**Six-axis collaborative robot arm for small workshops**

**Who and why**
- Small assembly and machine-tending shops move light parts by hand all day. They want a bench-mounted arm that works beside people without a fence.
- One person carries it between benches and teaches it by hand.

**Targets**
- Payload 3 kg, gripper included.
- Reach 610 mm, shoulder axis to tool face.
- Travel: base, forearm roll and tool roll ±150°; shoulder ±100°; elbow ±130°; wrist pitch ±120°.
- At least 130°/s at every joint.
- Repeatability ±0.2 mm.
- Mass at most 11 kg.
- Foot within a 160 mm circle.

**Must fit**
- Customers' bench plates: four M6 bolts from below on a 115 mm circle, two 5 mm pins on a 122 mm circle.
- Our controller: 48 V DC, 600 W, one cable to the arm.

**Safety and surroundings**
- ISO 10218-1, with contact limits from ISO/TS 15066.
- The arm holds its pose when power fails.
- Hand guiding and point recording are worked from the wrist.
- No cables on the outside.
- Dry indoor use, IP40.

**Volume and cost**
- 200 arms a year.
- Cost to make: €7,000 an arm at most, with all tooling paid back over the first two years.

**Our shop**
- We mill, turn, weld, bend sheet and assemble. Regular suppliers cover castings of every kind, forgings, extrusions, plastic and rubber mouldings, printing, gear cutting, coatings and electronics.

The designer's answer:

**What the joints must carry**

The worst steady pose is the arm stretched out level. At the shoulder, 3 kg at 632 mm gives 3 × 9.81 × 0.632 = 18.6 N m. I expect about 6 kg of links beyond the shoulder, centred some 0.33 m out, which adds about 19.5 N m. J2 therefore holds about 38 N m. By the same sum J3 holds about 16 N m and J5 about 5.7 N m.

The structure sees more. If the flange is blocked, J2 pushes with its peak torque. At the 107 N m I choose below, that is 169 N at the flange. With the arm stretched upright the flange is 810 mm above the bench, so the foot feels 137 N m. Folded, the same torque pushes harder on a shorter lever, so the foot has to be tested in those poses too.

**A joint that repeats to 0.2 mm**

Play is what decides the gear. A planetary gearbox with 3 arcminutes of backlash moves the flange by 0.55 mm at 632 mm, which fails by itself. I take strain wave gears at 100:1. At 180°/s the motor then turns at 3,000 rpm.

I want one joint layout in as few sizes as possible, because 200 arms a year spread thinly over many part numbers. The small size, with a size 14 gear and 9 N m rated, suits J4 to J6. It can't serve J3, which needs 16 N m. So J3 gets the same large module as J1 and J2: a size 20 gear, 49 N m rated and 107 N m peak. J3 is oversized, and I accept its weight to avoid a third size.

The large motor is a frameless 52 × 19 mm stator with a rotor 37 mm across. At 16 kPa of shear, a cautious figure for a motor shut in a casting, it gives 2π × 0.0185² × 0.019 × 16,000 = 0.65 N m. Through 100:1 at 78% that is 51 N m. The small motor gives 12 N m the same way. For power, 49 N m at J3's 180°/s is 154 W, or 197 W through the gear, against a 200 W motor.

A spring-applied brake sits behind each motor. The large one holds 0.8 N m, or 80 N m after the gear, against 38. The small one gives 25 N m against 5.7.

One crossed roller bearing in the gear unit carries all the overhung load. Two magnetic code rings, one on the rotor and one on a tube from the output, face a single drive board at the back. The board reads the true joint angle as well as the motor's. The difference between the two also helps to sense contact.

**One-sided upper arm, and a wrist that meets in one point**

A forked upper arm would hold the elbow from both sides. But to fold to 130°, a 78 mm forearm would need a slot some 90 mm deep in a 90 mm wide arm. The second prong would also need its own bearing, and would cover the joint's back, where the drive board sits. I put the upper arm beside the housings instead, and the forearm swings past it. The arm also has to carry twist: with it upright and the forearm level, a flange blocked sideways sends J1's whole 107 N m along it. An open trough is poor at that, so I close it into a tube from two shells. Taken as a plain oval tube of 71 × 60 mm with a 3.3 mm wall, its waist sees about 5 MPa in that twist, and 8 MPa in bending when J2 is blocked at full stretch. The twist also shears each seam with about 5 kN, but its four M4 screws grip with at most 4.2 kN (7 kN each, friction 0.15). More screws or larger dowels have to be worked out there, and slip tested. A356-T6 yields at about 165 MPa, so casting, not strength, sets the waist's walls; the windowed ends have still to be calculated.

At the wrist, J4, J5 and J6 cross in one point, so the tool turns about a fixed centre. An offset wrist would pitch further, but would set the tool's axis at least 77 mm to the side (41.5 mm to the link's face plus the 36 mm barrel radius). My choice has a cost: with its back 46 mm from that point, the tool barrel would meet the wrist head at about 99°, 21° short of the pitch asked. So its back stands 68 mm out. At 120° its nearest corner, 34.6 mm to the side, is then 68 × 0.866 − 34.6 × 0.5 = 41.6 mm from the forearm's axis, and the forearm's radius is 39 mm. This makes the wrist 22 mm longer and loads J5 with about 0.9 N m more. I let the reach grow by as much and leave the upper arm its length, as J2 has torque to spare.

**Castings at 200 a year**

The base, three housings, two arm shells and the wrist link are hollow, curved and full of bosses. Milling them from solid turns most of the metal into chips. Die casting suits the shapes, but seven dies at perhaps €30,000 each, spread over 400 arms, add about €525 an arm. Sand casting in A356 needs only patterns and core boxes. Walls are 3.3 to 4.5 mm, and milling is kept to mating faces, holes and three fine grooves on the wrist head.

Covers, caps and trims carry no joint load. They are printed in PA12, which needs no moulds and allows clips and screw wells. The hubs and forearm are round, so they are turned from 6061. The tool hub and flange are 7075.

J1 to J5 slide into machined bores and are screwed to tapped ledges. J6 goes into the barrel from behind and is screwed through its nose. A dowel clocks each. At J1, J4 and the elbow's neck, a skirt fits over a spigot with eight radial screws, and an EPDM band covers them.

The base is 107 mm high because J1 is 87 mm long from output face to board. That leaves room below for plugs and a 3 mm foot plate.

**Wires through five hollow shafts**

No roll axis needs more than ±150°, so slip rings aren't worth their cost. Loose fine-strand cores run through the output tubes and twist freely over 110 to 490 mm between grips. The tube bores follow from the plugs: the four-way power plug is 10 × 2 mm where it passes the large tube's 12 mm bore. The signal plug, 6.25 × 4.25 mm, measures 7.6 mm corner to corner and passes the small tube's 8 mm.

The bus runs from board to board: 48 V for the motors, a separate always-on logic supply, an enable line and CAN FD. The enable line is the only source for brake coils and gate drivers, so opening it closes every brake. Two buttons on the wrist link are for hand guiding and recording a point.

**Putting it together, and getting back in**

Modules are built and run in on the bench. J1 goes into the base, then come the shoulder hub and housing, J2, the inner arm shell, the elbow with J3, the forearm with J4, the wrist head with J5, and the wrist link with J6. Each cable length is plugged and gripped before the next link or cover hides it. The outer arm shell goes on after J3's output is screwed up.

Rear covers expose the boards of J2, J3 and J5. J1's board needs the arm off its bench, J4's needs the forearm off, and J6's needs the wrist link off.

**Check against the brief**

- Payload 3 kg: met on steady torque, 38 of 49 N m at J2, 16 of 49 at J3, 5.7 of 9 at J4 and J5, with the load at the flange. Centred 100 mm beyond it, 3 kg adds 3 N m, which takes J5 to 8.7 of 9. That margin rests on a guessed link weight, so it isn't shown until the link is weighed. The gear supplier has still to confirm the bearing's moment rating.
- Reach: met with 22 mm over, 281 + 193 + 158 = 632 mm.
- Travel: met at J1, J4 and J6 (±175°), J2 (±120°), J3 (±150°) and J5 (±120°). On a flat bench the stretched arm touches down at about 103° of J2, just past the 100° asked. The barrel meets the forearm at about 122° of J5, just past the 120° asked.
- Speed: met by design, 150°/s at J1 and J2, 180°/s elsewhere. The six motors add up to 840 W, and the controller's 9 A cap leaves them 432 W, so they can't all draw full power together.
- Repeatability: to be tested.
- Mass: planned at 9 kg. My sum by links is nearer 9.8 kg. Either meets 11 kg, and one person can carry it; to be weighed.
- Foot: met, 140 mm across. The capped socket reaches 72 mm from the axis, inside the 80 mm allowed; the controller cable's plug will stand out past that.
- Bench pattern: met, with four M6 threads on 115 mm and two 5 mm pin holes on 122 mm.
- 48 V, 600 W, one cable: met on power, 9.8 A × 48 V = 470 W, but for seconds at a time 12.5 A would pass two 5 A contacts a pole, which is over their rating. So the controller caps the motor supply at 9 A, as 0.1 A of logic and 0.7 A of enable current return through the same contacts; this may slow moves of several joints at once. Two contacts never share evenly, so one would carry more than 5 A: the cap must fall or the plugs need more contacts, and their heating has still to be tested. The buyer hasn't yet confirmed that the controller can give the cap, the separate lines and the battery below.
- Holding without power: met on brake torque, 80 N m against 38 at J2 and 25 against 5.7 at J5.
- Hand guiding and recording from the wrist: two buttons serve them, but ISO 10218-1 also asks for an emergency stop and an enabling device there; both must still be added to the model.
- ISO 10218-1 and contact limits: not yet met. A blocked flange gets 169 N even at full stretch, over the 140 N that ISO/TS 15066 allows on a hand, so two independent channels must watch joint torque and speed and stop the arm in time. How each channel senses and stops on its own, which may take a second processor on each board, and at what limits in each pose, has to be worked out. Both are then to be tested.
- No outside cables: met, as all leads run inside the housings and shafts.
- IP40: to be tested. The joints have lip seals; the covers have no gaskets.
- Volume of 200 a year: served by sand casting, printing and machining, none of which needs a costly tool.
- Cost: not costed, so €7,000 isn't shown; quotes, with tooling spread over 400 arms, have to be added up. Sand castings, printed covers and two joint sizes serve it.

Other trade-offs remain. There are no hard stops, so the controller alone keeps the ranges; the two channels that watch torque and speed must guard these too. Freeing a trapped person needs the controller's live enable line, as there is no release lever. That line is dead in a power cut, so I add a battery to the controller. It then feeds the logic supply, and the enable line only while a release button is held, or the brakes could stay open and the arm drop. Even then the freed joint can sink, so someone must hold the arm up. That hazard stays open: a stepwise brake release has to be devised. The gear units are made to fit these castings and are no catalogue outline. The tool flange has eight M3 threads on a 41.2 mm circle: the ring round the hub's spigot is only 6.7 mm wide, too narrow for M6. ISO 9409 tools need an adapter.

Not yet in the model that follows:
- Two-channel watch of torque, speed and range: no arm may work beside people without it.
- Emergency stop and enabling device at the wrist: no arm may be guided by hand without them.
- More screws or larger dowels at the upper arm's seams.
- A lower current cap, or more power contacts.
- A stepwise brake release.

design.py (build123d, millimetres) builds the pieces and their assembly, and ends with product, the parts list, where each made piece names the folder of its shop programs. Its other words: bodies: what moves as one, the first standing still; joins: how the copies of a body hold; joints: a tree, each at 0 in the pose drawn; couples: gears, screws, belts and cables; cables: drawn only; order: each copy with the way it comes from, and how far; show: about six seconds of the product at work; stands: false if it is held, hung or bolted down; mounted: what a wall, door or bench holds; yearly: how many are made in a year; spec: the ratings, loads, sizes and flows of such a product; drives: what moves each axis; tools: tool points with their payload. Part 1 of 3:

FILE: design.py
"""Six-axis collaborative arm: 3 kg payload, 632 mm reach, six hollow-shaft strain wave joints in sand-cast housings."""

import math
from functools import cache
from types import SimpleNamespace

from build123d import *


# ---------------------------------------------------------------- axes
SHOULDER_HEIGHT, UPPER_ARM, FOREARM, WRIST = 178, 281, 193, 158
LEAN, BEND, ROLL, PITCH = 25, -76, 11, -52
RATIO = 100  # of every strain wave gear

# ---------------------------------------------------------------- common sizes
WALL, CAST_FILLET, COVER_WALL = 3.5, 2, 2.5  # castings and printed covers
LEAD_IN, EDGE = 0.5, 0.3
SLIP, MILLED_SLIP, BOND = 0.04, 0.1, 0.025  # play on the diameter: of a turned pilot, of a milled one, of a bonded seat
JOURNAL_TIGHT, HUB_TIGHT = 0.01, 0.035  # interference of the ground seats: in a bearing, in the cam and the brake's hub
GAP = 1  # between two links
PITCHES = {2: 0.4, 2.5: 0.45, 3: 0.5, 4: 0.7, 6: 1, 20: 1.5}
CLEAR = {2: 2.4, 2.5: 2.9, 3: 3.4, 4: 4.5, 6: 6.6}
CAP_HEAD = {2: 3.8, 2.5: 4.5, 3: 5.5, 4: 7}
SUNK = 2.24  # ISO 10642 head, in diameters
M3_POCKET = 6
DOWEL_D, DOWEL_L, DOWEL_DEPTH = 3, 6, 3.5  # m6 pins in blind H7 holes, drawn without their few microns of grip
LONG_DOWEL_L, DOWEL_TIGHT = 16, 0.02  # J6's pin is pressed through a wall, and stands far enough out of it for a puller
DOWEL_SLOT_W, DOWEL_SLOT_L = DOWEL_D + SLIP, 3.6  # a dowel that only clocks a piece stands in a slot, which points at the pilot or the other dowel
# Every screw in metal is set with medium threadlocker

# ---------------------------------------------------------------- joint modules
# z runs along the axis toward the output, from the front face of the gear's fixed ring; the bus comes in on the +y side.
OUTPUT_FACE, SPIGOT, LIP, SPRING_T = 3, 1.5, 0.8, 0.7
BEARINGS, BEARING_W = {"6700": (5, 6.1, 7.5), "6702": (7.5, 8.9, 10.5), "6704": (10, 11.6, 13.5)}, 4  # radii of bore, inner ring and outside
SEAL_H, SEAL_TIGHT, INPUT_SEAL_W = 3, 0.1, 3
BRAKE_PILOT, BRAKE_HUB_L, DISC_T, DISC_PLAY = 2.8, 3.2, 1.5, 0.15
MOTOR_CODE_R, MOTOR_CODE_T, MOTOR_TRACK_R = (15.1, 18.5), 2.1, 16.8  # 44 pole pairs of 1.2 mm poles
OUTPUT_CODE_R, OUTPUT_CODE_T, OUTPUT_TRACK_R = 14.5, 1.4, 11.25  # two nonius tracks of 32 and 31 pole pairs, absolute over a turn
BOARD_T, BOARD_GAP, BOARD_HOLE_R, RIM_PLUG_IN, STUD = 1.6, 4.8, 6.5, 2.5, 4
MOUNT_AT, POST_AT, BRAKE_AT = 22.5, 90, 60  # first angle of each ring of screws
TIES_AT, TIE_SCREW, TIE_THREAD = (30, 140, 270), 2.5, 7.5  # unevenly spaced, so that motor and gear go together one way only
GROMMET_RIM, GROMMET_TIGHT, GRIP_RIM_R = 2, 0.4, 8
LEAD_D, FINE_LEAD_D, TIE_W, TIE_T = 1.4, 0.8, 2.5, 0.8

# Surface-mount plugs: pitch, length of header and plug together, width beyond the contacts, height.
POWER = SimpleNamespace(series="Molex Pico-Lock 2.0, side entry, 250 V 5 A a contact", pitch=2, length=8, sides=4, high=2)
SIGNAL = SimpleNamespace(series="JST GH, side entry, 50 V 1 A", pitch=1.25, length=7, sides=3.25, high=4.25)
FINE = SimpleNamespace(series="JST SH, top entry, 50 V 1 A", pitch=1, length=2.9, sides=2, high=6.3)
PLUGS = {"Two-way power plug": (POWER, 2), "Four-way power plug": (POWER, 4), "Six-way power plug": (POWER, 6),
         "Signal plug": (SIGNAL, 4), "Brake plug": (FINE, 2), "Button plug": (FINE, 4)}


def module(**sizes):
    """A joint module's sizes, and the levels along its axis that follow from them."""
    m = SimpleNamespace(**sizes)
    m.journal_r, m.ring_r, m.bearing_r = BEARINGS[m.bearing]
    m.tube_r, _, m.tube_bearing_r = BEARINGS[m.tube_bearing]
    m.hub_seat_r, m.nose_r, m.tail_r, m.shaft_bore_r = m.journal_r - 0.5, m.journal_r - 1, m.journal_r - 0.75, m.tube_r + 0.5
    m.race_end, m.flange_back, m.cup_end = -m.race_l, -m.flange_l, -m.race_l - m.cup_l
    m.nose, m.cam_front = m.cup_end - 0.5, m.cup_end + m.cam_w
    m.gear_back, m.boss_front, m.boss_r = m.nose - SPIGOT, m.nose + m.seal_w, m.journal_r + SEAL_H + 1.1
    m.cam_web = m.boss_front + 0.5
    m.hub_front = m.cam_web + m.cam_hub
    m.seat_front = m.nose - LIP
    m.seat_back = m.seat_front - BEARING_W
    m.stack_front = m.seat_back - 1.2
    m.wall_back, m.stack_back = m.stack_front + m.winding + 0.5, m.stack_front - m.stack
    m.journal_back, m.plate_front = m.stack_back - LIP - BEARING_W, m.stack_back - m.winding - 0.5
    m.housing_back = m.plate_front - SPIGOT
    m.brake_seat = m.housing_back - m.plate_t
    m.plate_back, m.brake_back = m.brake_seat - BRAKE_PILOT, m.brake_seat - m.brake_l
    m.brake_hub, m.disc_front = m.brake_seat - 0.3, m.brake_seat - 1.4
    m.tail, m.shaft_end, m.tube_bearing_back, m.code_seat = (m.brake_back + z for z in (5.3, 2.8, -1.6, -1.2))
    m.board = m.brake_back - BOARD_GAP
    m.board_top, m.tube_end = m.board - BOARD_T, m.board + 1.3
    m.ledge_back, m.ledge_r = m.flange_back - m.ledge, m.motor_r + 0.5
    m.post_r, m.brake_screw_r = (m.stator_r + m.motor_r) / 2, m.brake_r - 3
    m.lay_r = LEAD_D / 2 / math.sin(math.pi / m.leads)  # the bus's leads lie side by side on this circle
    m.bundle_r = m.lay_r + LEAD_D / 2
    m.tied_r = m.motor_r + m.bundle_r + 0.2
    m.motor_ways = PLUGS[m.plugs["motor"][0]][1]
    return m


# Size 20 gear and 200 W motor for J1 to J3; size 14 gear and 80 W motor for J4 to J6. Both gears are light long-cup units,
# whose cups (26 and 20.5 deep) bear the ratings. Shut in and uncooled, at 16 kPa in the air gap and 78% through the gear, the motors
# give 51 and 12 N m for long. plugs: x, y and direction of each mouth, seen from the board's top.
LARGE = module(
    name="Large", gear=20, watts=200, rated=49, peak=107, brake_nm=0.8,
    gear_r=41, flange_l=28, race_l=9, cup_r=26, cup_l=26, cam_w=8, cam_hub=6.5, seal_w=4, pilot_r=26.6,
    mount_r=36, mount_screw=(4, 30), mount_sink=5, ledge=8,
    output_r=29, output_bolt_r=23, output_screw=(4, 12), output_web=4, dowel_r=23, cable_hole_r=8,
    motor_r=31.5, stator_r=26, stator_bore_r=19, slots=18, stack=19, winding=2.5, bearing="6704", rotor_seat_r=11.5, tube_bearing="6702", tube_bore_r=6,
    tie_screw=(TIE_SCREW, 40), plate_t=2.5, brake_r=24, brake_l=10, brake_hex=22, brake_screw=(2.5, 10), brake_sink=3.5,
    board_r=31, board_screw=(2.5, 6), lead_r=27.5, leads=6, lay_at=210, motor_leads=6,
    plugs={"power in": ("Four-way power plug", -10.5, -24, -90), "signal in": ("Signal plug", 8, -25, -90), "wrist": ("Two-way power plug", 18, -19.5, -90),
           "power out": ("Four-way power plug", -14, 4, 0), "signal out": ("Signal plug", -14, -8, 0), "motor": ("Six-way power plug", 23, 0, 0)},
    rim_plugs={"brake": ("Brake plug", 200)},
    grams=dict(spline=340, flex=215, cam=68, rollers=14, stator=130, magnet=95, brake=95, disc=4, hub=3))
SMALL = module(
    name="Small", gear=14, watts=80, rated=9, peak=25, brake_nm=0.25,
    gear_r=31.5, flange_l=23, race_l=6.5, cup_r=18, cup_l=20.5, cam_w=6, cam_hub=4, seal_w=3, pilot_r=19.5,
    mount_r=27.5, mount_screw=(3, 25), mount_sink=4, ledge=7,
    output_r=20, output_bolt_r=13, output_screw=(3, 10), output_web=4, dowel_r=16.8, cable_hole_r=6,
    motor_r=24.25, stator_r=19, stator_bore_r=11.8, slots=12, stack=12, winding=2.5, bearing="6702", rotor_seat_r=8.75, tube_bearing="6700", tube_bore_r=4,
    tie_screw=(TIE_SCREW, 30), plate_t=2, brake_r=18.5, brake_l=9, brake_hex=17, brake_screw=(2, 10), brake_sink=2.2,
    board_r=24, board_screw=(2, 5), lead_r=22, leads=4, lay_at=90, motor_leads=3,
    plugs={"power in": ("Two-way power plug", 8.3, -18, -90), "signal in": ("Signal plug", -8, -19.5, -90),
           "power out": ("Two-way power plug", -13, 2.5, 0), "signal out": ("Signal plug", -12.5, -7.5, 0), "motor": ("Four-way power plug", 17.5, 0, 0)},
    rim_plugs={"brake": ("Brake plug", 200), "buttons": ("Button plug", 248)},
    grams=dict(spline=190, flex=95, cam=28, rollers=5, stator=60, magnet=14, brake=48, disc=2, hub=2))

# ---------------------------------------------------------------- base
FOOT_R, FOOT_T, FOOT_SEAM, BASE_TOP, BASE_TOP_R, BASE_WAIST_R = 70, 3, 0.7, 107, 54.5, 64.2
FLUTE_LOW, FLUTE_HIGH, FLUTE_DEPTH, FLUTE_R = 21.5, 98.5, 2.5, 8
SOCKET_Z, SOCKET_FACE, SOCKET_RECESS_D, SOCKET_THREAD, SOCKET_BACK = 25, -63, 36, 20, -46
BASE_WALL, BASE_ROOF = 4.5, 100
FOOT_BOLT_R, FOOT_BOLT, FOOT_BOLT_DEPTH = 57.5, 6, 12  # four M6 on a 115 circle, from below
FOOT_PIN_D, FOOT_PIN_CLEAR, FOOT_PIN_DEPTH, FOOT_SMALL_R, FOOT_SCREW, FOOT_SCREW_AT = 5, 5.5, 6, 61, (3, 10), (20, 160, 200, 340)

# ---------------------------------------------------------------- banded joints: a skirt over a spigot, with radial screws under a band
BAND_T, BAND_GRIP, BAND_W, RADIALS, RADIAL_AT, RADIAL_SINK = 1.3, 0.2, 11, 8, 22.5, 0.3
KEY_PROUD, KEY_SLOT_W, KEY_SLOT_L = 2.7, DOWEL_D + SLIP / 2, 7.2  # a radial dowel in the spigot clocks the skirt by its slot
SHOULDER_BAND = SimpleNamespace(r=52.5, spigot_r=47, cup_r=41, lip_r=53.4, lip_t=3, screw=(4, 10))
FOREARM_BAND = SimpleNamespace(r=39, spigot_r=34.5, cup_r=28.75, lip_r=39.7, lip_t=2.5, screw=(3, 8))

# ---------------------------------------------------------------- the three bent housings, each about its cross axis
# Rows run from the inlet round to the outlet: inner y, z; outer y, z; half width; fullness inside and outside.
# cover: its edge runs at this y, and turns by this radius to this z. screws: x (both sides) and z.
SHOULDER = SimpleNamespace(
    rows=((-52.5, -56, 52.5, -56, 52.5, 2, 2), (-52.5, -54.5, 52, -28, 53, 2, 2), (-52.5, -53, 50, -2, 53.5, 2, 2),
          (-52.6, -51.5, 46.5, 28.5, 53.5, 2.05, 2), (-52.8, -50, 43, 50, 52.5, 2.15, 2.1), (-53, -49, 22, 50.5, 52.5, 2.1, 2.2),
          (-53.1, -48, -3, 51, 51.5, 2.05, 2.2), (-53.3, -47, -30, 51, 49, 2, 2.15), (-53.5, -46, -53.5, 46, 46, 2, 2)),
    module=LARGE, band=SHOULDER_BAND, cover=(19, 32, -48.3), trim=2.5, screws=((33, 34), (41.5, -30)), screw_seat=27.5)
ELBOW = SimpleNamespace(
    rows=((-39, 60, 39, 60, 39, 2, 2), (-42, 56, 49, 39, 44, 1.95, 2), (-44, 53, 54, 13, 49.5, 1.9, 2),
          (-46, 50, 51, -20, 51.5, 2, 2), (-47, 48.5, 44, -44, 51.5, 2.05, 2.15), (-48, 47, 21, -52, 51.5, 2.1, 2.3),
          (-48.7, 46.2, -1, -58, 50.5, 2.05, 2.35), (-49.2, 45.5, -26, -53, 47.5, 2, 2.2), (-49.5, 45, -49.5, -45, 45, 2, 2)),
    module=LARGE, band=FOREARM_BAND, cover=(19, 31, 51.3), trim=2.5, screws=((37, 26), (32.5, -33.5)), screw_seat=27.5)
HEAD = SimpleNamespace(
    rows=((-39, -38, 39, -38, 39, 2, 2), (-39.2, -37.6, 50, -23, 39, 2.05, 2.1), (-39.4, -37.2, 59, -4, 40, 2.1, 2.2),
          (-39.6, -36.8, 54, 15, 40, 2.1, 2.2), (-39.8, -36.5, 40, 30, 39.5, 2.1, 2.15), (-40, -36.1, 17, 34.5, 39, 2.1, 2.05),
          (-40.2, -35.7, -4, 37, 38, 2.05, 2), (-40.4, -35.4, -22, 38, 36.5, 2, 2), (-40.5, -35.3, -40.5, 35.3, 35.3, 2, 2)),
    module=SMALL, band=FOREARM_BAND, cover=(24.5, 34, -40.5), trim=2, screws=((33.5, -3.5),), screw_seat=32)
for h in (SHOULDER, ELBOW, HEAD):
    h.inlet, h.outlet = h.rows[0][1], h.rows[-1][0]
    h.way = math.copysign(1, h.inlet)
    h.clock = 90 * h.way  # the module's +y side looks to the neck
    h.screw_spots = [(side * x, z) for x, z in h.screws for side in (1, -1)]
COVER_SCREW, COVER_POCKET, COLUMN_R = (3, 16), 6.4, 4.7
RIM_SPOT_D, RIM_SPOT_Y = 5, 19.5  # spot faces for the shoulder cover's lower screws, where the rim curves
GROOVE_TILT, GROOVE_W, GROOVE_FROM, GROOVES = -50, 1.5, 8, ((2.8, 19, 35), (0, 17.5, 35.4), (-2.8, 16, 35.7))  # on the wrist head: offset, end, floor
NECK_ROOT = 2.5  # the floor that ties a neck to its housing's wall
FOREARM_END = FOREARM + HEAD.inlet - BAND_W - FOREARM_BAND.lip_t - GAP

# ---------------------------------------------------------------- upper arm: z along it from J2, y along J2
# Rows: z, half width, height of the outer side, its fullness, depth of the inner side.
ARM_ROWS = ((0, 46, 43.5, 2.3, 16), (28, 46, 43.5, 2.3, 16), (84, 40, 44, 2.45, 14), (140, 35.7, 45, 2.5, 14.5),
            (197, 35.5, 45, 2.5, 16), (253, 44.5, 43.5, 2.5, 16), (UPPER_ARM, 44.5, 43.5, 2.5, 16))
ARM_WIDEST, ARM_SEAM, ARM_BELLY_N, ARM_WALL = -57, -70.5, 2.5, 3.3
ARM_FACE = (SHOULDER.outlet - GAP, ELBOW.outlet - GAP)  # what J2 and J3 bear on
ARM_STEPS = ((0, ARM_FACE[0], 58.5), (UPPER_ARM, -55.5, 95))  # the inner side is set back: about z, to y, out to this radius
ARM_STEP_RUN, ARM_BLEND, ARM_COLLAR_R = 9, 3, 43.6
ARM_SCREWS = [(side * x, z) for x, z in ((27, 79.5), (28.5, 228)) for side in (1, -1)]
ARM_SCREW, ARM_THREAD, ARM_POCKET, ARM_POCKET_EDGE, ARM_SCREW_SEAT = (4, 14), 10, 11, 0.8, -65
ARM_DOWELS, ARM_PAD_R, ARM_WEB = [(30, 150), (-30, 150)], 33, 7
ARM_TIES = [(side * 29, z) for z in (0, UPPER_ARM) for side in (1, -1)]  # screws under the caps, so that both shells carry the joints' moment
ARM_TIE, ARM_TIE_SEAT, ARM_TIE_THREAD, SPOT_FACE_D, SPOT_FACE = (4, 20), -82.5, 9.5, 8, 1.5
RING_Y, RING_T_ON_AXIS, SEAT_TILT, CAP_TILT = -89.3, 2, 20, 19  # each ring is a wedge that crosses its axis here and leans toward the tip
WINDOW, WINDOW_R, WINDOW_AT, WINDOW_LIP, WINDOW_REBATE = 38, 8, 6, 2.5, 1.5  # in the floor under each cap
HOOK_W, HOOK_T, HOOK_BARB, HOOK_PLAY, HOOK_RAMP = 18, 1.5, 0.6, 0.15, 0.7  # four clip each cap into its window, and let go by their ramps
LUG_L, LUG_PLAY = 2.4, 0.2  # four stiff lugs of each ring stand in the window's corners and take side loads off the hooks
PEG_D, PEG_L, PEG_AT = 4, 3.5, ((9, -25), (-9, -25))  # one peg lets each cap go on at its own end and one way round only
PRY_W, PRY_DEPTH, PRY_AT = 10, 1.2, 35  # a notch under each ring's tip takes a fingernail or blade
LAND = 0.5  # the edges of rings and caps are blunt

# ---------------------------------------------------------------- wrist link: z along J6 from J5, y along J5
BARREL_R, BARREL_BACK, BARREL_BACK_R, BARREL_RIM, NOSE, NOSE_R, NOSE_BORE_R = 36, 66, 8, 68, 150, 14, 24
PLATE_L, PLATE_FACE, PLATE_R, PLATE_SEAM = 114, HEAD.outlet - GAP, 37.3, -52
NECK_R, NECK_FLARE, NECK_END = 34.6, -29, -5
OBLONG_Y, OBLONG_R, OBLONG_H, OBLONG_N, OBLONG_TRIM = -53, 34.3, 13, 2.4, 2
OBLONG_SCREWS, OBLONG_SCREW, OBLONG_THREAD, OBLONG_SEAT, OBLONG_POCKET = ((26, 29), (-26, 29), (0, 140)), (3, 10), 6.5, -57, 7.4
BUTTON_Y, BUTTON_Z, BUTTON_D, BUTTON_SEAT, BUTTON_THREAD, BUTTON_L, DOT_D = -41, (81, 108), 8, 35.5, 6, 10, 2.5
TOOL_GEAR, NOSE_SEAT, NOSE_SCREW, NOSE_THREAD, BARREL_BORE_R, LINK_ROOM_R = 141, 144.5, (3, 10), 8, 32.5, 31
SIDE_DOWEL_Z = -14  # J6 stands on its front face, so its dowel goes into a slot along the gear's side, from the tray
LID_R, LID_T, LID_POST, LID_SCREW = 33.2, 1.8, 5, (2, 6)
FLANGE_R, FLANGE_L, FLANGE_HOLE_R, FLANGE_PIN_R, FLANGE_PIN_D, FLANGE_BORE, FLANGE_LINE = 23.7, 9.5, 20.6, 20.2, 4, 6, 2.5
FLANGE_WEB, FLANGE_DEPTH, TOOL_HUB_R, TOOL_HUB_RIM_R, CENTRE_DEPTH = 2, 6, 17, 23.5, 3
FLANGE_FACE = WRIST - TOOL_GEAR
SET_SCREW, SET_SCREW_Z = (4, 8), FLANGE_FACE - 4.7
CONE_SEAT_D, CONE_PILOT_D, CONE_DRAW = 4.4, 1.5, 0.3  # the seats lie this much nearer the shoulder, so the screws' cones draw the flange home
FLANGE_DOWEL_R, FLANGE_DOWEL_IN, FLANGE_SLOT_DEPTH = 20, 2.5, 4  # two dowels in radial slots share J6's torque with the four cones


# ================================================================ features
def half_section(points, plane=Plane.XZ):
    """The closed outline of a turned shape, from (r, z) corners; a third number chamfers the corner."""
    with BuildSketch(plane) as section:
        Polygon(*eased(points), align=None)
    return section.sketch


def eased(points):
    """The corners of a closed outline, with each chamfer drawn out as two."""
    out = []
    for k, (r, z, *size) in enumerate(points):
        for other in (points[k - 1], points[(k + 1) % len(points)]) if size else ():
            share = size[0] / math.dist((r, z), other[:2])
            out.append((r + (other[0] - r) * share, z + (other[1] - z) * share))
        out += [] if size else [(r, z)]
    return out


def annulus(inner, outer, z0, z1, edge=EDGE):
    return half_section([(inner, z0, edge), (outer, z0, edge), (outer, z1, edge), (inner, z1, edge)])


def turned(points):
    return Solid.revolve(half_section(points).face(), 360, Axis.Z)


def post(r, y0, y1, x=0, z=0):
    """A round column along y."""
    return Solid.make_cylinder(r, abs(y1 - y0), Plane((x, min(y0, y1), z), z_dir=(0, 1, 0)))


def block(x0, x1, y0, y1, z0, z1):
    return Solid.make_box(abs(x1 - x0), abs(y1 - y0), abs(z1 - z0), Plane((min(x0, x1), min(y0, y1), min(z0, z1))))


def polar(r, angle):
    return r * math.cos(math.radians(angle)), r * math.sin(math.radians(angle))


def circle_of(r, count, first, z=0, down=False):
    """Places on a bolt circle; down: their z points the other way."""
    return [Location((*polar(r, first + 360 * k / count), z), (180 * down, 0, 0)) for k in range(count)]


def spokes(r, count, first, z):
    """Places round a cylinder, with their z pointing outward."""
    return [Rot(0, 0, first + 360 * k / count) * Location((r, 0, z), (0, 90, 0)) for k in range(count)]


def across(y, side=-1, x=0, z=0):
    """A place whose z points along -y, or along +y, and whose x points down."""
    return Plane((x, y, z), x_dir=(0, 0, -1), z_dir=(0, side, 0)).location


def band_spots(band, z, r=None):
    return spokes(r or band.r - BAND_T - RADIAL_SINK, RADIALS, RADIAL_AT, z)


class Bore(BasePartObject):
    """A hole from each place down its -z, with a counterbore (across, deep) or a countersink (across) that is open for `above` over the place."""

    def __init__(self, d, depth, counterbore=None, countersink=None, above=0.5):
        wide, deep = counterbore or (countersink or d, 0)
        mouth = [(d / 2, -deep - bool(countersink) * (wide - d) / 2), (wide / 2, -deep)] if wide > d else []
        super().__init__(turned([(0, -depth), (d / 2, -depth), *mouth, (wide / 2, above), (0, above)]), mode=Mode.SUBTRACT)


class BlindHole(BasePartObject):
    """A tapped or reamed hole; the drill runs on past it and ends in its point."""

    def __init__(self, d, depth, tapped=True, above=0.5):
        core, floor = drill_for(d, tapped) / 2, -depth - run_on(d, tapped)
        point = floor - core / math.tan(math.radians(59))
        super().__init__(turned([(0, point), (core, floor), (core, -depth), (d / 2, -depth), (d / 2, above), (0, above)]), mode=Mode.SUBTRACT)


class DowelHole(BasePartObject):
    """A blind hole that keeps its dowel from dropping through; it is reamed down to the drill's point."""

    def __init__(self):
        core = drill_for(DOWEL_D, tapped=False) / 2
        point = -DOWEL_DEPTH - core / math.tan(math.radians(59))
        super().__init__(turned([(0, point), (core, -DOWEL_DEPTH), (DOWEL_D / 2, -DOWEL_DEPTH), (DOWEL_D / 2, 0.5), (0, 0.5)]), mode=Mode.SUBTRACT)


class DowelSlot(BasePartObject):
    """A blind slot from each place down its -z, along its x."""

    def __init__(self, depth=DOWEL_L / 2):
        with BuildSketch(Plane.XY.offset(-depth), mode=Mode.PRIVATE) as slot:
            SlotOverall(DOWEL_SLOT_L, DOWEL_SLOT_W)
        super().__init__(Solid.extrude(slot.sketch.face(), (0, 0, depth + 0.5)), mode=Mode.SUBTRACT)


def drill_for(d, tapped=True):
    return round(d - PITCHES[d], 2) if tapped else round(d - 0.2, 1)


def run_on(d, tapped=True):
    return 2 * PITCHES[d] if tapped else 0.8


# ================================================================ sculpted bodies
def faired(rows, s):
    """The row at s, from 0 to 1, on the cubic B-spline that the rows control."""
    padded = [[2 * a - b for a, b in zip(*rows[:2])], *rows, [2 * b - a for a, b in zip(*rows[-2:])]]
    k = min(max(int(s * (len(rows) - 1)), 0), len(rows) - 2)
    t = s * (len(rows) - 1) - k
    weights = ((1 - t) ** 3, 3 * t**3 - 6 * t * t + 4, -3 * t**3 + 3 * t * t + 3 * t + 1, t**3)
    return [sum(w * v for w, v in zip(weights, column)) / 6 for column in zip(*padded[k:k + 4])]


def oval(turn, fullness):
    """A point of the unit superellipse: fullness 2 is a circle, 3 is squarer."""
    c, s = math.cos(turn), math.sin(turn)
    r = (abs(c) ** fullness + abs(s) ** fullness) ** (-1 / fullness)
    return c * r, s * r


def half_outline(points):
    """A smooth curve that leaves the middle plane x = 0 square to it, and comes back likewise."""
    ways = [(points[1][0] * 1.01, 0, 0), (-points[-2][0] * 1.01, 0, 0)]
    return Edge.make_spline(points, ways, parameters=list(range(len(points))), scale=False)


def skinned(outlines, ends):
    """The solid inside a loft through half outlines, its mirror image, and the faces that close its ends."""
    side = Shell.make_loft([Wire([edge]) for edge in outlines]).face()
    return Solid(Shell([side, side.mirror(Plane.YZ), *ends]))


@cache
def bent_body(rows, wall=0):
    """A housing's body, lofted through sections that fan out from inlet to outlet; with wall, the room inside it."""
    def spot(s, turn):
        inner_y, inner_z, outer_y, outer_z, half, *fullness = faired(rows, s)
        u, v = oval(turn, fullness[math.cos(turn) < 0])
        return Vector(v * half, (inner_y * (1 + u) + outer_y * (1 - u)) / 2, (inner_z * (1 + u) + outer_z * (1 - u)) / 2)

    def inside(s, turn):
        on = spot(s, turn)
        normal = (spot(s + 0.01, turn) - spot(s - 0.01, turn)).cross(spot(s, turn + 0.01) - spot(s, turn - 0.01)).normalized()
        square = (spot(s, 0) - spot(s, math.pi)).cross(Vector(1, 0, 0)).normalized()
        flat = normal - square * normal.dot(square)
        return tuple(on - flat.normalized() * math.copysign(wall, rows[0][1]) / max(flat.length, 0.75))

    outlines = [half_outline([inside(k / 16, j * math.pi / 12) for j in range(13)]) for k in range(17)]
    return skinned(outlines, [Face(Wire([edge, edge.mirror(Plane.YZ)])) for edge in (outlines[0], outlines[-1])])


def limb(sections):
    """A body lofted along z, with ends turned about y. Sections: z, half width, y of the widest line, and (height, fullness) toward -y and +y."""
    outlines = []
    for z, half, widest, *sides in sections:
        points = []
        for j in range(17):
            height, fullness = sides[j > 8]
            u, v = oval(j * math.pi / 16, fullness)
            points.append((v * half, widest - u * height, z))
        outlines.append(half_outline(points))
    ends = [Face.revolve(outlines[k], 180, Axis((0, 0, sections[k][0]), (0, way, 0))) for k, way in ((0, 1), (-1, -1))]
    return skinned(outlines, ends)


@cache
def arm_body(wall=0):
    rows = [faired(ARM_ROWS, k / 12) for k in range(13)]
    return limb([(z, half - wall, ARM_WIDEST, (high - wall, n), (deep - wall, ARM_BELLY_N)) for z, half, high, n, deep in rows])


@cache
def oblong_body(wall=0):
    return limb([(z, OBLONG_R - wall, OBLONG_Y, (OBLONG_H - wall, OBLONG_N), (OBLONG_H, 2)) for z in (0, PLATE_L)])


# ================================================================ joint module: made pieces
def tie_spots(m, z, down=False):
    return [Location((*polar(m.post_r, angle), z), (180 * down, 0, 0)) for angle in TIES_AT]


def motor_housing_profile(m):
    """Its boss, with the shaft seal, reaches into the back of the cam."""
    pilot_r, seat_r, lip_r, step_r, seal_r = m.pilot_r - SLIP / 2, m.bearing_r + BOND / 2, m.bearing_r - 1.2, m.stator_r - 1, m.journal_r + SEAL_H
    outside = [(m.boss_r, m.boss_front, 0.2), (m.boss_r, m.nose), (pilot_r, m.nose, EDGE), (pilot_r, m.gear_back), (m.motor_r, m.gear_back, EDGE), (m.motor_r, m.housing_back, LEAD_IN)]
    inside = [(m.stator_r, m.housing_back, LEAD_IN), (m.stator_r, m.stack_front), (step_r, m.stack_front), (step_r, m.seat_back),
              (seat_r, m.seat_back, EDGE), (seat_r, m.seat_front), (lip_r, m.seat_front), (lip_r, m.nose), (seal_r, m.nose), (seal_r, m.boss_front, EDGE)]
    return outside + inside


def winding_room(m):
    """Inner and outer radius of the room for the winding heads, round a rotor bearing's boss."""
    return m.bearing_r + 1.2, m.stator_r - 1


def make_motor_housing(m):
    with BuildPart() as housing:
        revolve(half_section(motor_housing_profile(m)), Axis.Z)
        with BuildSketch(Plane.XY.offset(m.wall_back)):
            Circle(winding_room(m)[1])
            Circle(winding_room(m)[0], mode=Mode.SUBTRACT)
        extrude(amount=m.seat_back - m.wall_back, mode=Mode.SUBTRACT)
        with Locations(tie_spots(m, m.gear_back)):
            Bore(CLEAR[TIE_SCREW], m.gear_back - m.housing_back + 0.5)
    return housing.part


def rear_plate_profile(m):
    """The rear bearing slides in its seat, and is bonded there under the wave spring's preload. The rim centres the brake."""
    spigot_r, seat_r, lip_r, boss_r = m.stator_r - SLIP / 2, m.bearing_r + BOND / 2, m.bearing_r - 1.5, winding_room(m)[0]
    front, spring_back = m.journal_back + BEARING_W, m.journal_back - SPRING_T
    outside = [(boss_r, front, 0.2), (boss_r, m.plate_front), (spigot_r, m.plate_front, EDGE), (spigot_r, m.housing_back), (m.motor_r, m.housing_back, EDGE), (m.motor_r, m.plate_back, EDGE)]
    inside = [(m.brake_r, m.plate_back, EDGE), (m.brake_r, m.brake_seat), (lip_r, m.brake_seat, 0.2), (lip_r, spring_back), (seat_r, spring_back), (seat_r, front, EDGE)]
    return outside + inside


def lead_notch(m, floor, corner):
    """The notch for the motor's leads, from the radius `floor` outward."""
    with BuildSketch() as notch:
        with Locations((floor, 0)):
            RectangleRounded(20, POWER.pitch * m.motor_ways + corner, corner, align=(Align.MIN, Align.CENTER))
    return notch.sketch


def plate_notch(m):
    return m.stator_r - 4.5, 2


def make_rear_plate(m):
    with BuildPart() as plate:
        revolve(half_section(rear_plate_profile(m)), Axis.Z)
        with Locations(tie_spots(m, m.plate_back, down=True)):
            Bore(CLEAR[TIE_SCREW], m.housing_back - m.plate_back + 0.5)
        with Locations(circle_of(m.post_r, 3, POST_AT, m.plate_back, down=True)):
            Bore(m.board_screw[0], m.housing_back - m.plate_back + 0.5)
        with Locations(circle_of(m.brake_screw_r, 3, BRAKE_AT, m.brake_seat, down=True)):
            Bore(m.brake_screw[0], m.plate_front - m.brake_seat + 0.5)
        extrude(Pos(0, 0, m.plate_back) * lead_notch(m, *plate_notch(m)), amount=m.plate_front - m.plate_back, mode=Mode.SUBTRACT)
    return plate.part


def rotor_shaft_profile(m):
    """From the front: the input seal's land, the cam's seat, the journal with the shaft seal's land, the magnet's seat, journal, brake hub, encoder hub."""
    hub_r, journal_r, collar_r, collar, journal = m.hub_seat_r + HUB_TIGHT / 2, m.journal_r + JOURNAL_TIGHT / 2, m.rotor_seat_r + 1, m.stack_front + 0.7, m.journal_back + BEARING_W
    outside = [(m.nose_r, m.race_end - 0.5, LEAD_IN), (m.nose_r, m.hub_front), (hub_r, m.hub_front, EDGE), (hub_r, m.cam_web), (journal_r, m.cam_web, 0.15), (journal_r, m.seat_back),
               (m.rotor_seat_r, m.seat_back), (m.rotor_seat_r, collar), (collar_r, collar), (collar_r, m.stack_front), (m.rotor_seat_r, m.stack_front), (m.rotor_seat_r, journal, EDGE),
               (journal_r, journal), (journal_r, m.brake_hub, 0.15), (hub_r, m.brake_hub), (hub_r, m.tail), (m.tail_r, m.tail), (m.tail_r, m.shaft_end, EDGE)]
    return outside + [(m.shaft_bore_r, m.shaft_end), (m.shaft_bore_r, m.race_end - 0.5)]


def make_rotor_shaft(m):
    with BuildPart() as shaft:
        revolve(half_section(rotor_shaft_profile(m)), Axis.Z)
    return shaft.part


def encoder_hub_profile(m):
    """It carries the motor's code ring, and the bearing that keeps the output tube's end and its ring on the axis."""
    bore_r, seat_r, barrel_r, step_r, rim_r = m.tail_r + SLIP / 2, m.tube_bearing_r + BOND / 2, m.tube_bearing_r + 1, MOTOR_CODE_R[0] - SLIP / 2, MOTOR_CODE_R[1]
    flange, shoulder = m.code_seat + 0.8, m.tube_bearing_back + BEARING_W
    return [(barrel_r, m.tail, EDGE), (barrel_r, flange), (rim_r, flange, 0.2), (rim_r, m.code_seat), (step_r, m.code_seat), (step_r, m.tube_bearing_back),
            (seat_r, m.tube_bearing_back, EDGE), (seat_r, shoulder), (bore_r, shoulder), (bore_r, m.tail, 0.1)]


def make_encoder_hub(m):
    with BuildPart() as hub:
        revolve(half_section(encoder_hub_profile(m)), Axis.Z)
    return hub.part


def output_tube_profile(m):
    r, rim_r, head_r, code_r, under = m.tube_r - BOND / 2, m.tube_r + 3, m.tube_r + 1.5 - BOND, m.tube_r - 0.25, OUTPUT_FACE - 2
    outside = [(rim_r, OUTPUT_FACE - 0.2, EDGE), (rim_r, under), (head_r, under), (head_r, m.race_end + 0.5, LEAD_IN), (r, m.race_end + 0.5),
               (r, m.tube_end + OUTPUT_CODE_T), (code_r, m.tube_end + OUTPUT_CODE_T), (code_r, m.tube_end, 0.2)]
    return outside + [(m.tube_bore_r, m.tube_end, EDGE), (m.tube_bore_r, OUTPUT_FACE - 0.2, 1)]


def make_output_tube(m):
    with BuildPart() as tube:
        revolve(half_section(output_tube_profile(m)), Axis.Z)
    return tube.part


def board_outline(m):
    with BuildSketch() as outline:
        Circle(m.board_r)
        Circle(BOARD_HOLE_R, mode=Mode.SUBTRACT)
        add(lead_notch(m, m.lead_r - 3.2, 1), mode=Mode.SUBTRACT)
    return outline.sketch


def make_drive_board(m):
    """Its underside, z = 0, faces the code rings."""
    with BuildPart() as board:
        extrude(board_outline(m), amount=BOARD_T)
        with Locations(circle_of(m.post_r, 3, -POST_AT, BOARD_T)):
            Bore(m.board_screw[0] + 0.2, BOARD_T + 0.5)
    return board.part


# ================================================================ joint module: bought pieces
def roller_section(m, play=0):
    r, z, size = m.output_r + 0.1, (m.race_end - 2.5) / 2, m.gear / 9 + play
    return half_section([(r - size, z), (r, z - size), (r + size, z), (r, z + size)])


def side_dowel(r):
    return spokes(r, 1, 90, SIDE_DOWEL_Z)[0]


def make_circular_spline(m):
    """The gear unit's light-alloy housing, with the outer race of the crossed roller bearing and the circular spline in it."""
    r, teeth_r, room_r = m.gear_r - SLIP / 2, m.cup_r + 0.1, m.cup_r + 1
    with BuildPart() as ring:
        revolve(half_section([(r, 0, LEAD_IN), (r, m.flange_back, LEAD_IN), (m.motor_r, m.flange_back), (m.motor_r, m.gear_back, EDGE), (m.pilot_r, m.gear_back, 0.2), (m.pilot_r, m.nose + 0.2),
                              (teeth_r, m.nose + 0.2), (teeth_r, m.cam_front), (room_r, m.cam_front), (room_r, m.race_end - 1), (m.output_r + 0.2, m.race_end - 1),
                              (m.output_r + 0.2, -2.5), (m.output_r + 2.5, -2.5), (m.output_r + 2.5, 0)]), Axis.Z)
        revolve(roller_section(m), Axis.Z, mode=Mode.SUBTRACT)
        with Locations(circle_of(m.mount_r, 8, MOUNT_AT)):
            Bore(CLEAR[m.mount_screw[0]], m.flange_l + 0.5, counterbore=(CAP_HEAD[m.mount_screw[0]] + 0.5, m.mount_sink))
        with Locations(tie_spots(m, m.gear_back, down=True)):
            Bore(TIE_SCREW, TIE_THREAD)
        with Locations(circle_of(m.mount_r, 1, 0, m.flange_back, down=True)):
            Bore(DOWEL_D, DOWEL_L / 2)
        if m is SMALL:
            with Locations(circle_of(m.mount_r, 8, 0)):
                Bore(NOSE_SCREW[0], NOSE_THREAD)
            with Locations(side_dowel(m.gear_r)):
                DowelSlot()
    return ring.part


def make_flexspline(m):
    """The gear unit's output: inner race of the crossed roller bearing, with the flexspline cup and the input seal's boss."""
    r, bore_r, seal_r, boss = m.output_r - SLIP / 2, m.tube_r + 1.5, m.nose_r + SEAL_H, m.race_end - INPUT_SEAL_W
    with BuildPart() as output:
        revolve(half_section([(r, OUTPUT_FACE, LEAD_IN), (r, m.race_end), (m.cup_r, m.race_end), (m.cup_r, m.cup_end), (m.cup_r - 0.6, m.cup_end), (m.cup_r - 0.6, m.race_end),
                              (seal_r + 1.5, m.race_end), (seal_r + 1.5, boss), (seal_r, boss), (seal_r, m.race_end),
                              (bore_r, m.race_end), (bore_r, OUTPUT_FACE - 2, LEAD_IN), (bore_r + 1.7, OUTPUT_FACE - 2), (bore_r + 1.7, OUTPUT_FACE)]), Axis.Z)
        revolve(roller_section(m, 0.05), Axis.Z, mode=Mode.SUBTRACT)
        with Locations(circle_of(m.output_bolt_r, 8, MOUNT_AT, OUTPUT_FACE)):
            Bore(m.output_screw[0], m.output_screw[1] - 2)
        with Locations((m.dowel_r, 0, OUTPUT_FACE)):
            Bore(DOWEL_D, DOWEL_L - 2.5)
    return output.part


def make_crossed_rollers(m):
    """The rollers, drawn as the ring that they sweep"""
    with BuildPart() as rollers:
        revolve(roller_section(m), Axis.Z)
    return rollers.part


def make_wave_generator(m):
    """The cam in its thin ball bearing; its slight oval is left round"""
    r, recess_r, hub_r, web = m.cup_r - 0.7, m.boss_r + 0.4, m.hub_seat_r + 2.5, m.cam_web + 1.5
    with BuildPart() as cam:
        revolve(half_section([(m.hub_seat_r, m.cam_web, 0.15), (recess_r, m.cam_web), (recess_r, m.cup_end), (r, m.cup_end, EDGE), (r, m.cam_front, LEAD_IN),
                              (r - 4, m.cam_front), (r - 4, web), (hub_r, web), (hub_r, m.hub_front), (m.hub_seat_r, m.hub_front)]), Axis.Z)
    return cam.part


def make_output_seal(m):
    r = m.output_r
    with BuildPart() as seal:
        revolve(half_section([(r + 2.5, -2.5), (r + 2.5, -0.2), (r + 0.6, -0.2), (r - SLIP / 2, -1.6), (r - SLIP / 2, -2.1), (r + 1, -1), (r + 1.8, -1), (r + 1.8, -2.5)]), Axis.Z)
    return seal.part


def make_lip_seal(r, width, tight=0):
    """A rotary shaft seal on z = 0; its open side, up, faces the grease."""
    outer_r = r + SEAL_H + tight / 2
    with BuildPart() as seal:
        revolve(half_section([(outer_r, 0, 0.2), (outer_r, width, 0.2), (outer_r - 0.8, width), (outer_r - 0.8, 0.9), (r + 1.2, 0.9),
                              (r + 1, width - 0.3), (r, width - 0.7), (r, width - 1), (r + 0.5, 0)]), Axis.Z)
    return seal.part


def make_stator(m):
    """A lamination stack with its wound teeth."""
    with BuildPart() as stator:
        revolve(annulus(m.stator_bore_r, m.stator_r - SLIP / 2, m.stack_back, m.stack_front), Axis.Z)
        with BuildSketch(Plane.XY.offset(m.stack_back - m.winding)):
            with PolarLocations((m.stator_bore_r + m.stator_r - 1) / 2, m.slots):
                RectangleRounded(m.stator_r - m.stator_bore_r - 2.4, 6 * m.stator_bore_r / m.slots, 1.2)
        extrude(amount=m.stack + 2 * m.winding)
    return stator.part


def make_rotor_magnet(m):
    """The magnets on their steel yoke, drawn as one ring"""
    with BuildPart() as magnet:
        revolve(annulus(m.rotor_seat_r + SLIP / 2, m.stator_bore_r - 0.5, m.stack_back, m.stack_front), Axis.Z)
    return magnet.part


def make_bearing_inner(size):
    bore_r, ring_r, _ = BEARINGS[size]
    with BuildPart() as ring:
        revolve(annulus(bore_r, ring_r, 0, BEARING_W, 0.2), Axis.Z)
    return ring.part


def make_bearing_outer(size):
    _, ring_r, outer_r = BEARINGS[size]
    with BuildPart() as ring:
        revolve(annulus(ring_r + 0.25, outer_r, 0, BEARING_W, 0.2), Axis.Z)
    return ring.part


def make_wave_spring(m):
    """Free, it is twice as high. It is drawn flat, at its working height"""
    with BuildPart() as spring:
        revolve(annulus(m.ring_r + 0.35, m.bearing_r - 0.15, m.journal_back - SPRING_T, m.journal_back, 0.1), Axis.Z)
    return spring.part


def make_brake(m):
    """Coil, springs, armature and pressure plate, round the room for the disc and its hub."""
    r, bore_r, hub_r, disc_r = m.brake_r - SLIP / 2, m.tube_bearing_r + 1.5, m.brake_hex / math.sqrt(3) + 0.3, m.brake_screw_r - 2 + DISC_PLAY
    front, back, hub_back = m.disc_front + DISC_PLAY, m.disc_front - DISC_T - DISC_PLAY, m.brake_hub - BRAKE_HUB_L - 0.4
    with BuildPart() as brake:
        revolve(half_section([(r, m.brake_seat, EDGE), (r, m.brake_back, EDGE), (bore_r, m.brake_back, EDGE), (bore_r, hub_back), (hub_r, hub_back), (hub_r, back),
                              (disc_r, back), (disc_r, front), (hub_r, front), (hub_r, m.brake_seat, EDGE)]), Axis.Z)
        with Locations(circle_of(m.brake_screw_r, 3, BRAKE_AT, m.brake_back, down=True)):
            Bore(CLEAR[m.brake_screw[0]], m.brake_l + 1, counterbore=(CAP_HEAD[m.brake_screw[0]] + 0.4, m.brake_sink))
    return brake.part


def make_brake_disc(m):
    """It slides on the hexagon hub, so that the armature can push it against the pressure plate."""
    with BuildPart() as disc:
        with BuildSketch(Plane.XY.offset(m.disc_front)):
            Circle(m.brake_screw_r - 2)
            RegularPolygon(m.brake_hex / 2 + SLIP, 6, major_radius=False, mode=Mode.SUBTRACT)
        extrude(amount=-DISC_T)
    return disc.part


def make_brake_hub(m):
    with BuildPart() as hub:
        with BuildSketch(Plane.XY.offset(m.brake_hub)):
            RegularPolygon(m.brake_hex / 2, 6, major_radius=False)
            Circle(m.hub_seat_r, mode=Mode.SUBTRACT)
        extrude(amount=-BRAKE_HUB_L)
        chamfer(hub.faces().sort_by(Axis.Z)[0].outer_wire().edges() + hub.edges().filter_by(GeomType.CIRCLE).sort_by(Axis.Z)[-1:], EDGE / 2)
    return hub.part


def make_motor_code_ring():
    """Its back lies on z = 0."""
    with BuildPart() as ring:
        revolve(annulus(*MOTOR_CODE_R, -MOTOR_CODE_T, 0, 0.1), Axis.Z)
    return ring.part


def make_output_code_ring(m):
    with BuildPart() as ring:
        revolve(annulus(m.tube_r - 0.25 + SLIP / 2, OUTPUT_CODE_R, m.tube_end, m.tube_end + OUTPUT_CODE_T, 0.1), Axis.Z)
    return ring.part


def hexagon_r(d):
    """Over the corners of a standoff."""
    return (4 if d > 2 else 3.5) / math.sqrt(3)


def make_standoff(d, length):
    """A hexagon spacer on z = 0, with a stud below and a tapped hole above."""
    with BuildPart() as standoff:
        with BuildSketch():
            RegularPolygon(hexagon_r(d), 6)
        extrude(amount=length)
        Cylinder(d / 2, STUD, align=(Align.CENTER, Align.CENTER, Align.MAX))
        with Locations((0, 0, length)):
            Bore(d, standoff_thread(d, length))
    return standoff.part


def standoff_thread(d, length):
    return min(2.5 * d, length - 0.8)


def make_grommet(m, length):
    """It only guides the leads, which turn freely in it; its rim lies on z = 0. The slit is left out"""
    r, rim_r = m.cable_hole_r + GROMMET_TIGHT / 2, m.cable_hole_r + GROMMET_RIM
    with BuildPart() as plug:
        revolve(half_section([(m.tube_bore_r, -length, EDGE), (r, -length, LEAD_IN), (r, 0), (rim_r, 0), (rim_r, 1, EDGE), (m.tube_bore_r, 1, 1)]), Axis.Z)
    return plug.part


def make_cable_grip(m):
    """It lines the board's hole, which squeezes it onto the leads, so that twist and pull never reach the plugs. The slit is left out"""
    r, barb_r = BOARD_HOLE_R + GROMMET_TIGHT / 2, BOARD_HOLE_R + 0.7
    with BuildPart() as grip:
        revolve(half_section([(m.bundle_r, -0.8, LEAD_IN), (barb_r, -0.8, LEAD_IN), (barb_r, 0), (r, 0), (r, BOARD_T), (GRIP_RIM_R, BOARD_T),
                              (GRIP_RIM_R, BOARD_T + 1, EDGE), (m.bundle_r, BOARD_T + 1, 0.9)]), Axis.Z)
    return grip.part


def make_cable_tie(m):
    """Round the incoming leads and the standoff beside them."""
    with BuildPart() as tie:
        with BuildSketch():
            for y, r in ((m.post_r, hexagon_r(m.board_screw[0])), (m.tied_r, m.bundle_r)):
                with Locations((0, y)):
                    Circle(r)
            loop = make_hull()
            offset(amount=TIE_T)
            with Locations((m.bundle_r + 2, (m.post_r + m.tied_r) / 2)):
                Rectangle(3.5, 4)
            add(loop, mode=Mode.SUBTRACT)
        extrude(amount=-TIE_W)
    return tie.part


def make_side_plug(kind, ways):
    """A keyed plug in its header; the leads leave at x = 0 toward +x. The plug, which is the narrow part, passes the output tube.
    Only the header is soldered: the two are one piece here"""
    wide = kind.pitch * ways + kind.sides
    with BuildPart() as plug:
        Box(kind.length, wide - 2, kind.high, align=(Align.MAX, Align.CENTER, Align.MIN))
        with Locations((-2, 0, 0)):
            Box(kind.length - 2, wide, kind.high, align=(Align.MAX, Align.CENTER, Align.MIN))
        with Locations((0, wide / 8, kind.high)):
            Box(8, 1.5, 0.8, mode=Mode.SUBTRACT)
    return plug.part


def make_top_plug(kind, ways):
    """A keyed plug in its header. Only the header is soldered: the two are one piece here"""
    with BuildPart() as plug:
        Box(kind.length, kind.pitch * ways + kind.sides, kind.high, align=(Align.CENTER, Align.CENTER, Align.MIN))
        with Locations((kind.length / 2, 0, kind.high)):
            Box(1, 1.5, 6, mode=Mode.SUBTRACT)
    return plug.part

# ================================================================ base
def base_r(z):
    """The cone's radius: it bows out between foot and top."""
    t = (z - FOOT_T) / (BASE_TOP - FOOT_T)
    return FOOT_R + (BASE_TOP_R - FOOT_R) * t + 4 * t * (1 - t) * (BASE_WAIST_R - (FOOT_R + BASE_TOP_R) / 2)


def cone_section(top, wall=0):
    with BuildSketch(Plane.XZ) as section:
        with BuildLine():
            side = ThreePointArc(*[(base_r(z) - wall, z) for z in (FOOT_T, (FOOT_T + top) / 2, top)])
            Polyline(side @ 1, (0, top), (0, FOOT_T), side @ 0)
        make_face()
    return section.sketch


@cache
def base_body():
    middle = (FLUTE_LOW + FLUTE_HIGH) / 2
    path = Edge.make_three_point_arc(*[(base_r(z) + FLUTE_R - sunk, 0, z) for z, sunk in ((FLUTE_LOW, 0), (middle, FLUTE_DEPTH), (FLUTE_HIGH, 0))])
    flute = Solid.make_torus(path.radius, FLUTE_R, Plane(path.arc_center, x_dir=(1, 0, 0), z_dir=(0, 1, 0)))
    with BuildPart() as body:
        revolve(cone_section(BASE_TOP), Axis.Z)
        with PolarLocations(0, 4, 45):
            add(flute & block(0, 100, -20, 20, 0, BASE_TOP + 5), mode=Mode.SUBTRACT)
    return body.part


@cache
def base_room():
    """Inside the cone, round the sleeve that holds J1, the bosses of the foot and the socket's pad."""
    ledge = BASE_TOP + LARGE.ledge_back
    with BuildPart() as room:
        revolve(cone_section(BASE_ROOF, BASE_WALL), Axis.Z)
        revolve(half_section([(0, ledge), (LARGE.gear_r + WALL, ledge, 2), (LARGE.gear_r + WALL + 0.7, BASE_TOP), (0, BASE_TOP)]), Axis.Z, mode=Mode.SUBTRACT)
        fillet(room.edges().group_by(Axis.Z)[-1], CAST_FILLET)
        with BuildSketch():
            with PolarLocations(FOOT_BOLT_R + 5, 4, 45):
                SlotCenterToCenter(10, 14)
        extrude(amount=FOOT_BOLT_DEPTH + 10, mode=Mode.SUBTRACT)
        with BuildSketch():
            with Locations([Rot(0, 0, angle) * Pos(FOOT_SMALL_R + 4, 0) for angle in (0, 180, *FOOT_SCREW_AT)]):
                SlotCenterToCenter(8, 10)
        extrude(amount=15, mode=Mode.SUBTRACT)
        with BuildSketch():  # ribs behind the flutes
            with PolarLocations(FOOT_R, 4, 45):
                RectangleRounded(2 * (FOOT_R - base_r(ledge) + BASE_WALL + 2), 9, 2)
        extrude(amount=BASE_TOP, mode=Mode.SUBTRACT)
        add(post(SOCKET_RECESS_D / 2 + 2.5, -FOOT_R, SOCKET_FACE + 6, z=SOCKET_Z), mode=Mode.SUBTRACT)
    return room.part


def gear_seat(m):
    """Cuts the seat and the tapped ledge that take a module, at the place of its front face."""
    return turned([(0, 1), (m.gear_r + LEAD_IN, 1), (m.gear_r + LEAD_IN, 0), (m.gear_r, -LEAD_IN), (m.gear_r, m.flange_back),
                   (m.ledge_r, m.flange_back), (m.ledge_r, m.ledge_back - 1), (0, m.ledge_back - 1)])


def seat_dowel(m, at):
    """Where the ledge takes the dowel that clocks a module."""
    return [at * Pos(m.mount_r, 0, m.flange_back)]


BASE_SEAT = Location((0, 0, BASE_TOP), (0, 0, 180))


def make_base():
    m = LARGE
    with BuildPart() as base:
        add(base_body())
        revolve(half_section([(FOOT_R - FOOT_SEAM, FOOT_T), (FOOT_R + 1, FOOT_T), (FOOT_R + 1, FOOT_T + FOOT_SEAM + 1)]), Axis.Z, mode=Mode.SUBTRACT)
        add(base_room(), mode=Mode.SUBTRACT)
        with Locations((0, 0, BASE_TOP)):
            add(gear_seat(m), mode=Mode.SUBTRACT)
            with Locations(circle_of(m.mount_r, 8, MOUNT_AT, m.flange_back)):
                Bore(m.mount_screw[0], m.ledge + 1)
        with Locations(seat_dowel(m, BASE_SEAT)):
            DowelHole()
        with Locations(across(SOCKET_FACE, z=SOCKET_Z)):
            Bore(SOCKET_THREAD, 8, counterbore=(SOCKET_RECESS_D, 0), above=8)
        with Locations(circle_of(FOOT_BOLT_R, 4, 45, FOOT_T, down=True)):
            BlindHole(FOOT_BOLT, FOOT_BOLT_DEPTH)
        with Locations(circle_of(FOOT_SMALL_R, 2, 0, FOOT_T, down=True)):
            BlindHole(FOOT_PIN_D, FOOT_PIN_DEPTH, tapped=False)
        with Locations(foot_screw_spots(FOOT_T)):
            BlindHole(FOOT_SCREW[0], FOOT_SCREW[1] - 1.5)
    return base.part


def foot_screw_spots(z):
    return [Location((*polar(FOOT_SMALL_R, angle), z), (180, 0, 0)) for angle in FOOT_SCREW_AT]


def make_foot_plate():
    with BuildPart() as plate:
        with BuildSketch():
            Circle(FOOT_R)
            with PolarLocations(FOOT_BOLT_R, 4, 45):
                Circle(CLEAR[FOOT_BOLT] / 2, mode=Mode.SUBTRACT)
            with PolarLocations(FOOT_SMALL_R, 2):
                Circle(FOOT_PIN_CLEAR / 2, mode=Mode.SUBTRACT)
        extrude(amount=FOOT_T)
        with Locations(foot_screw_spots(0.1)):
            Bore(CLEAR[FOOT_SCREW[0]], FOOT_T, countersink=SUNK * FOOT_SCREW[0])
    return plate.part


def make_base_socket():
    """A round panel socket under its dust cap; z = 0 is the face that it bears on."""
    thread_r, back = SOCKET_THREAD / 2, SOCKET_FACE - SOCKET_BACK
    with BuildPart() as socket:
        revolve(half_section([(0, back), (8, back), (8, -8), (thread_r, -8, 0.8), (thread_r, 0), (17.3, 0), (17.3, 2.5, 0.6), (11.5, 2.5), (11, 9, 1.2),
                              (8.6, 9), (8.3, 8.4), (8, 9), (0, 9)]), Axis.Z)
    return socket.part


# ================================================================ hubs, bands and forearm
def pilot(m):
    """The corners of the recess that centres a piece on a module's output."""
    return [(m.cable_hole_r, OUTPUT_FACE), (m.output_r, OUTPUT_FACE), (m.output_r, GAP, EDGE)]


def output_slot(m):
    """Where the floor of that recess takes the output's dowel."""
    return circle_of(m.dowel_r, 1, 0, OUTPUT_FACE, down=True)[0]


def hub_profile(m, band):
    spigot_r, lip_top, web = band.spigot_r - SLIP / 2, GAP + band.lip_t, OUTPUT_FACE + m.output_web
    top = lip_top + BAND_W - 0.3
    return [*pilot(m), (band.lip_r, GAP, 0.6), (band.lip_r, lip_top, 0.8), (spigot_r, lip_top), (spigot_r, top, LEAD_IN), (band.cup_r, top, EDGE),
            (band.cup_r, web), (m.cable_hole_r, web, 1)]


def key_spot(band, z, proud=0):
    return spokes(band.spigot_r + proud, 1, 0, z)


def key_slot(band, end):
    """In a skirt that is open downward at the level `end`."""
    return block(band.spigot_r - 1, band.r, -KEY_SLOT_W / 2, KEY_SLOT_W / 2, end - 1, end + KEY_SLOT_L)


def make_hub(m, band):
    with BuildPart() as hub:
        revolve(half_section(hub_profile(m, band)), Axis.Z)
        with Locations(circle_of(m.output_bolt_r, 8, MOUNT_AT, OUTPUT_FACE, down=True)):
            Bore(CLEAR[m.output_screw[0]], m.output_web + 0.5)
        with Locations(output_slot(m)):
            DowelSlot()
        with Locations(band_spots(band, GAP + band.lip_t + BAND_W / 2, band.spigot_r)):
            Bore(band.screw[0], band.spigot_r - band.cup_r + 0.5)
        with Locations(key_spot(band, GAP + band.lip_t + BAND_W / 2)):
            DowelHole()
    return hub.part


def make_band(band):
    with BuildPart() as ring:
        with BuildSketch():
            Circle(band.r)
            Circle(band.r - BAND_T - BAND_GRIP, mode=Mode.SUBTRACT)
        extrude(amount=BAND_W)
    return ring.part


def forearm_profile():
    """About J4, from the tube's end at the wrist."""
    m, band, root = SMALL, FOREARM_BAND, ELBOW.inlet - FOREARM_END
    outside = [(band.r, 0, 0.6), (band.r, root + BAND_W), (band.r - BAND_T, root + BAND_W), (band.r - BAND_T, root)]
    inside = [(band.spigot_r, root, LEAD_IN), (band.spigot_r, m.ledge_back, 1), (m.ledge_r, m.ledge_back, EDGE), (m.ledge_r, m.flange_back, EDGE),
              (m.gear_r, m.flange_back), (m.gear_r, 0, LEAD_IN)]
    return outside + inside


def make_forearm():
    m, band = SMALL, FOREARM_BAND
    with BuildPart() as tube:
        revolve(half_section(forearm_profile()), Axis.Z)
        with Locations(circle_of(m.mount_r, 8, MOUNT_AT, m.flange_back)):
            Bore(m.mount_screw[0], m.ledge + 1)
        with Locations(band_spots(band, ELBOW.inlet - FOREARM_END + BAND_W / 2)):
            Bore(CLEAR[band.screw[0]], 4, countersink=SUNK * band.screw[0])
        with Locations(seat_dowel(m, Location())):
            DowelHole()
        add(key_slot(band, ELBOW.inlet - FOREARM_END), mode=Mode.SUBTRACT)
    return tube.part


# ================================================================ shoulder, elbow and wrist head
def cover_section(h, beyond=0):
    """Seen along x: all that lies on the cover's side of its edge, from `beyond` past the middle of the trim."""
    y, radius, z = h.cover
    with BuildSketch(Plane.YZ) as section:
        with Locations((y + beyond, z - h.way * beyond)):
            Rectangle(100, 150, align=(Align.MIN, Align.MAX if h.way > 0 else Align.MIN))
        fillet(section.vertices().sort_by_distance((y, z))[0], radius - beyond)
    return section.sketch


def cover_side(h, beyond):
    return Solid.extrude(cover_section(h, beyond).face().moved(Pos(-70, 0, 0)), (140, 0, 0))


def columns(h):
    """The cover's screws stand in columns, tied to the wall."""
    with BuildSketch(Plane.XZ) as section:
        for x, z in h.screw_spots:
            with Locations(Rot(0, 0, math.degrees(math.atan2(z, x))) * Pos(math.hypot(x, z) + 10, 0)):
                SlotCenterToCenter(20, 2 * COLUMN_R)
    return [Solid.extrude(face, (0, 70, 0)) for face in section.sketch.faces()]


def neck_root(h):
    return NECK_ROOT + 1.5 * (h is ELBOW)
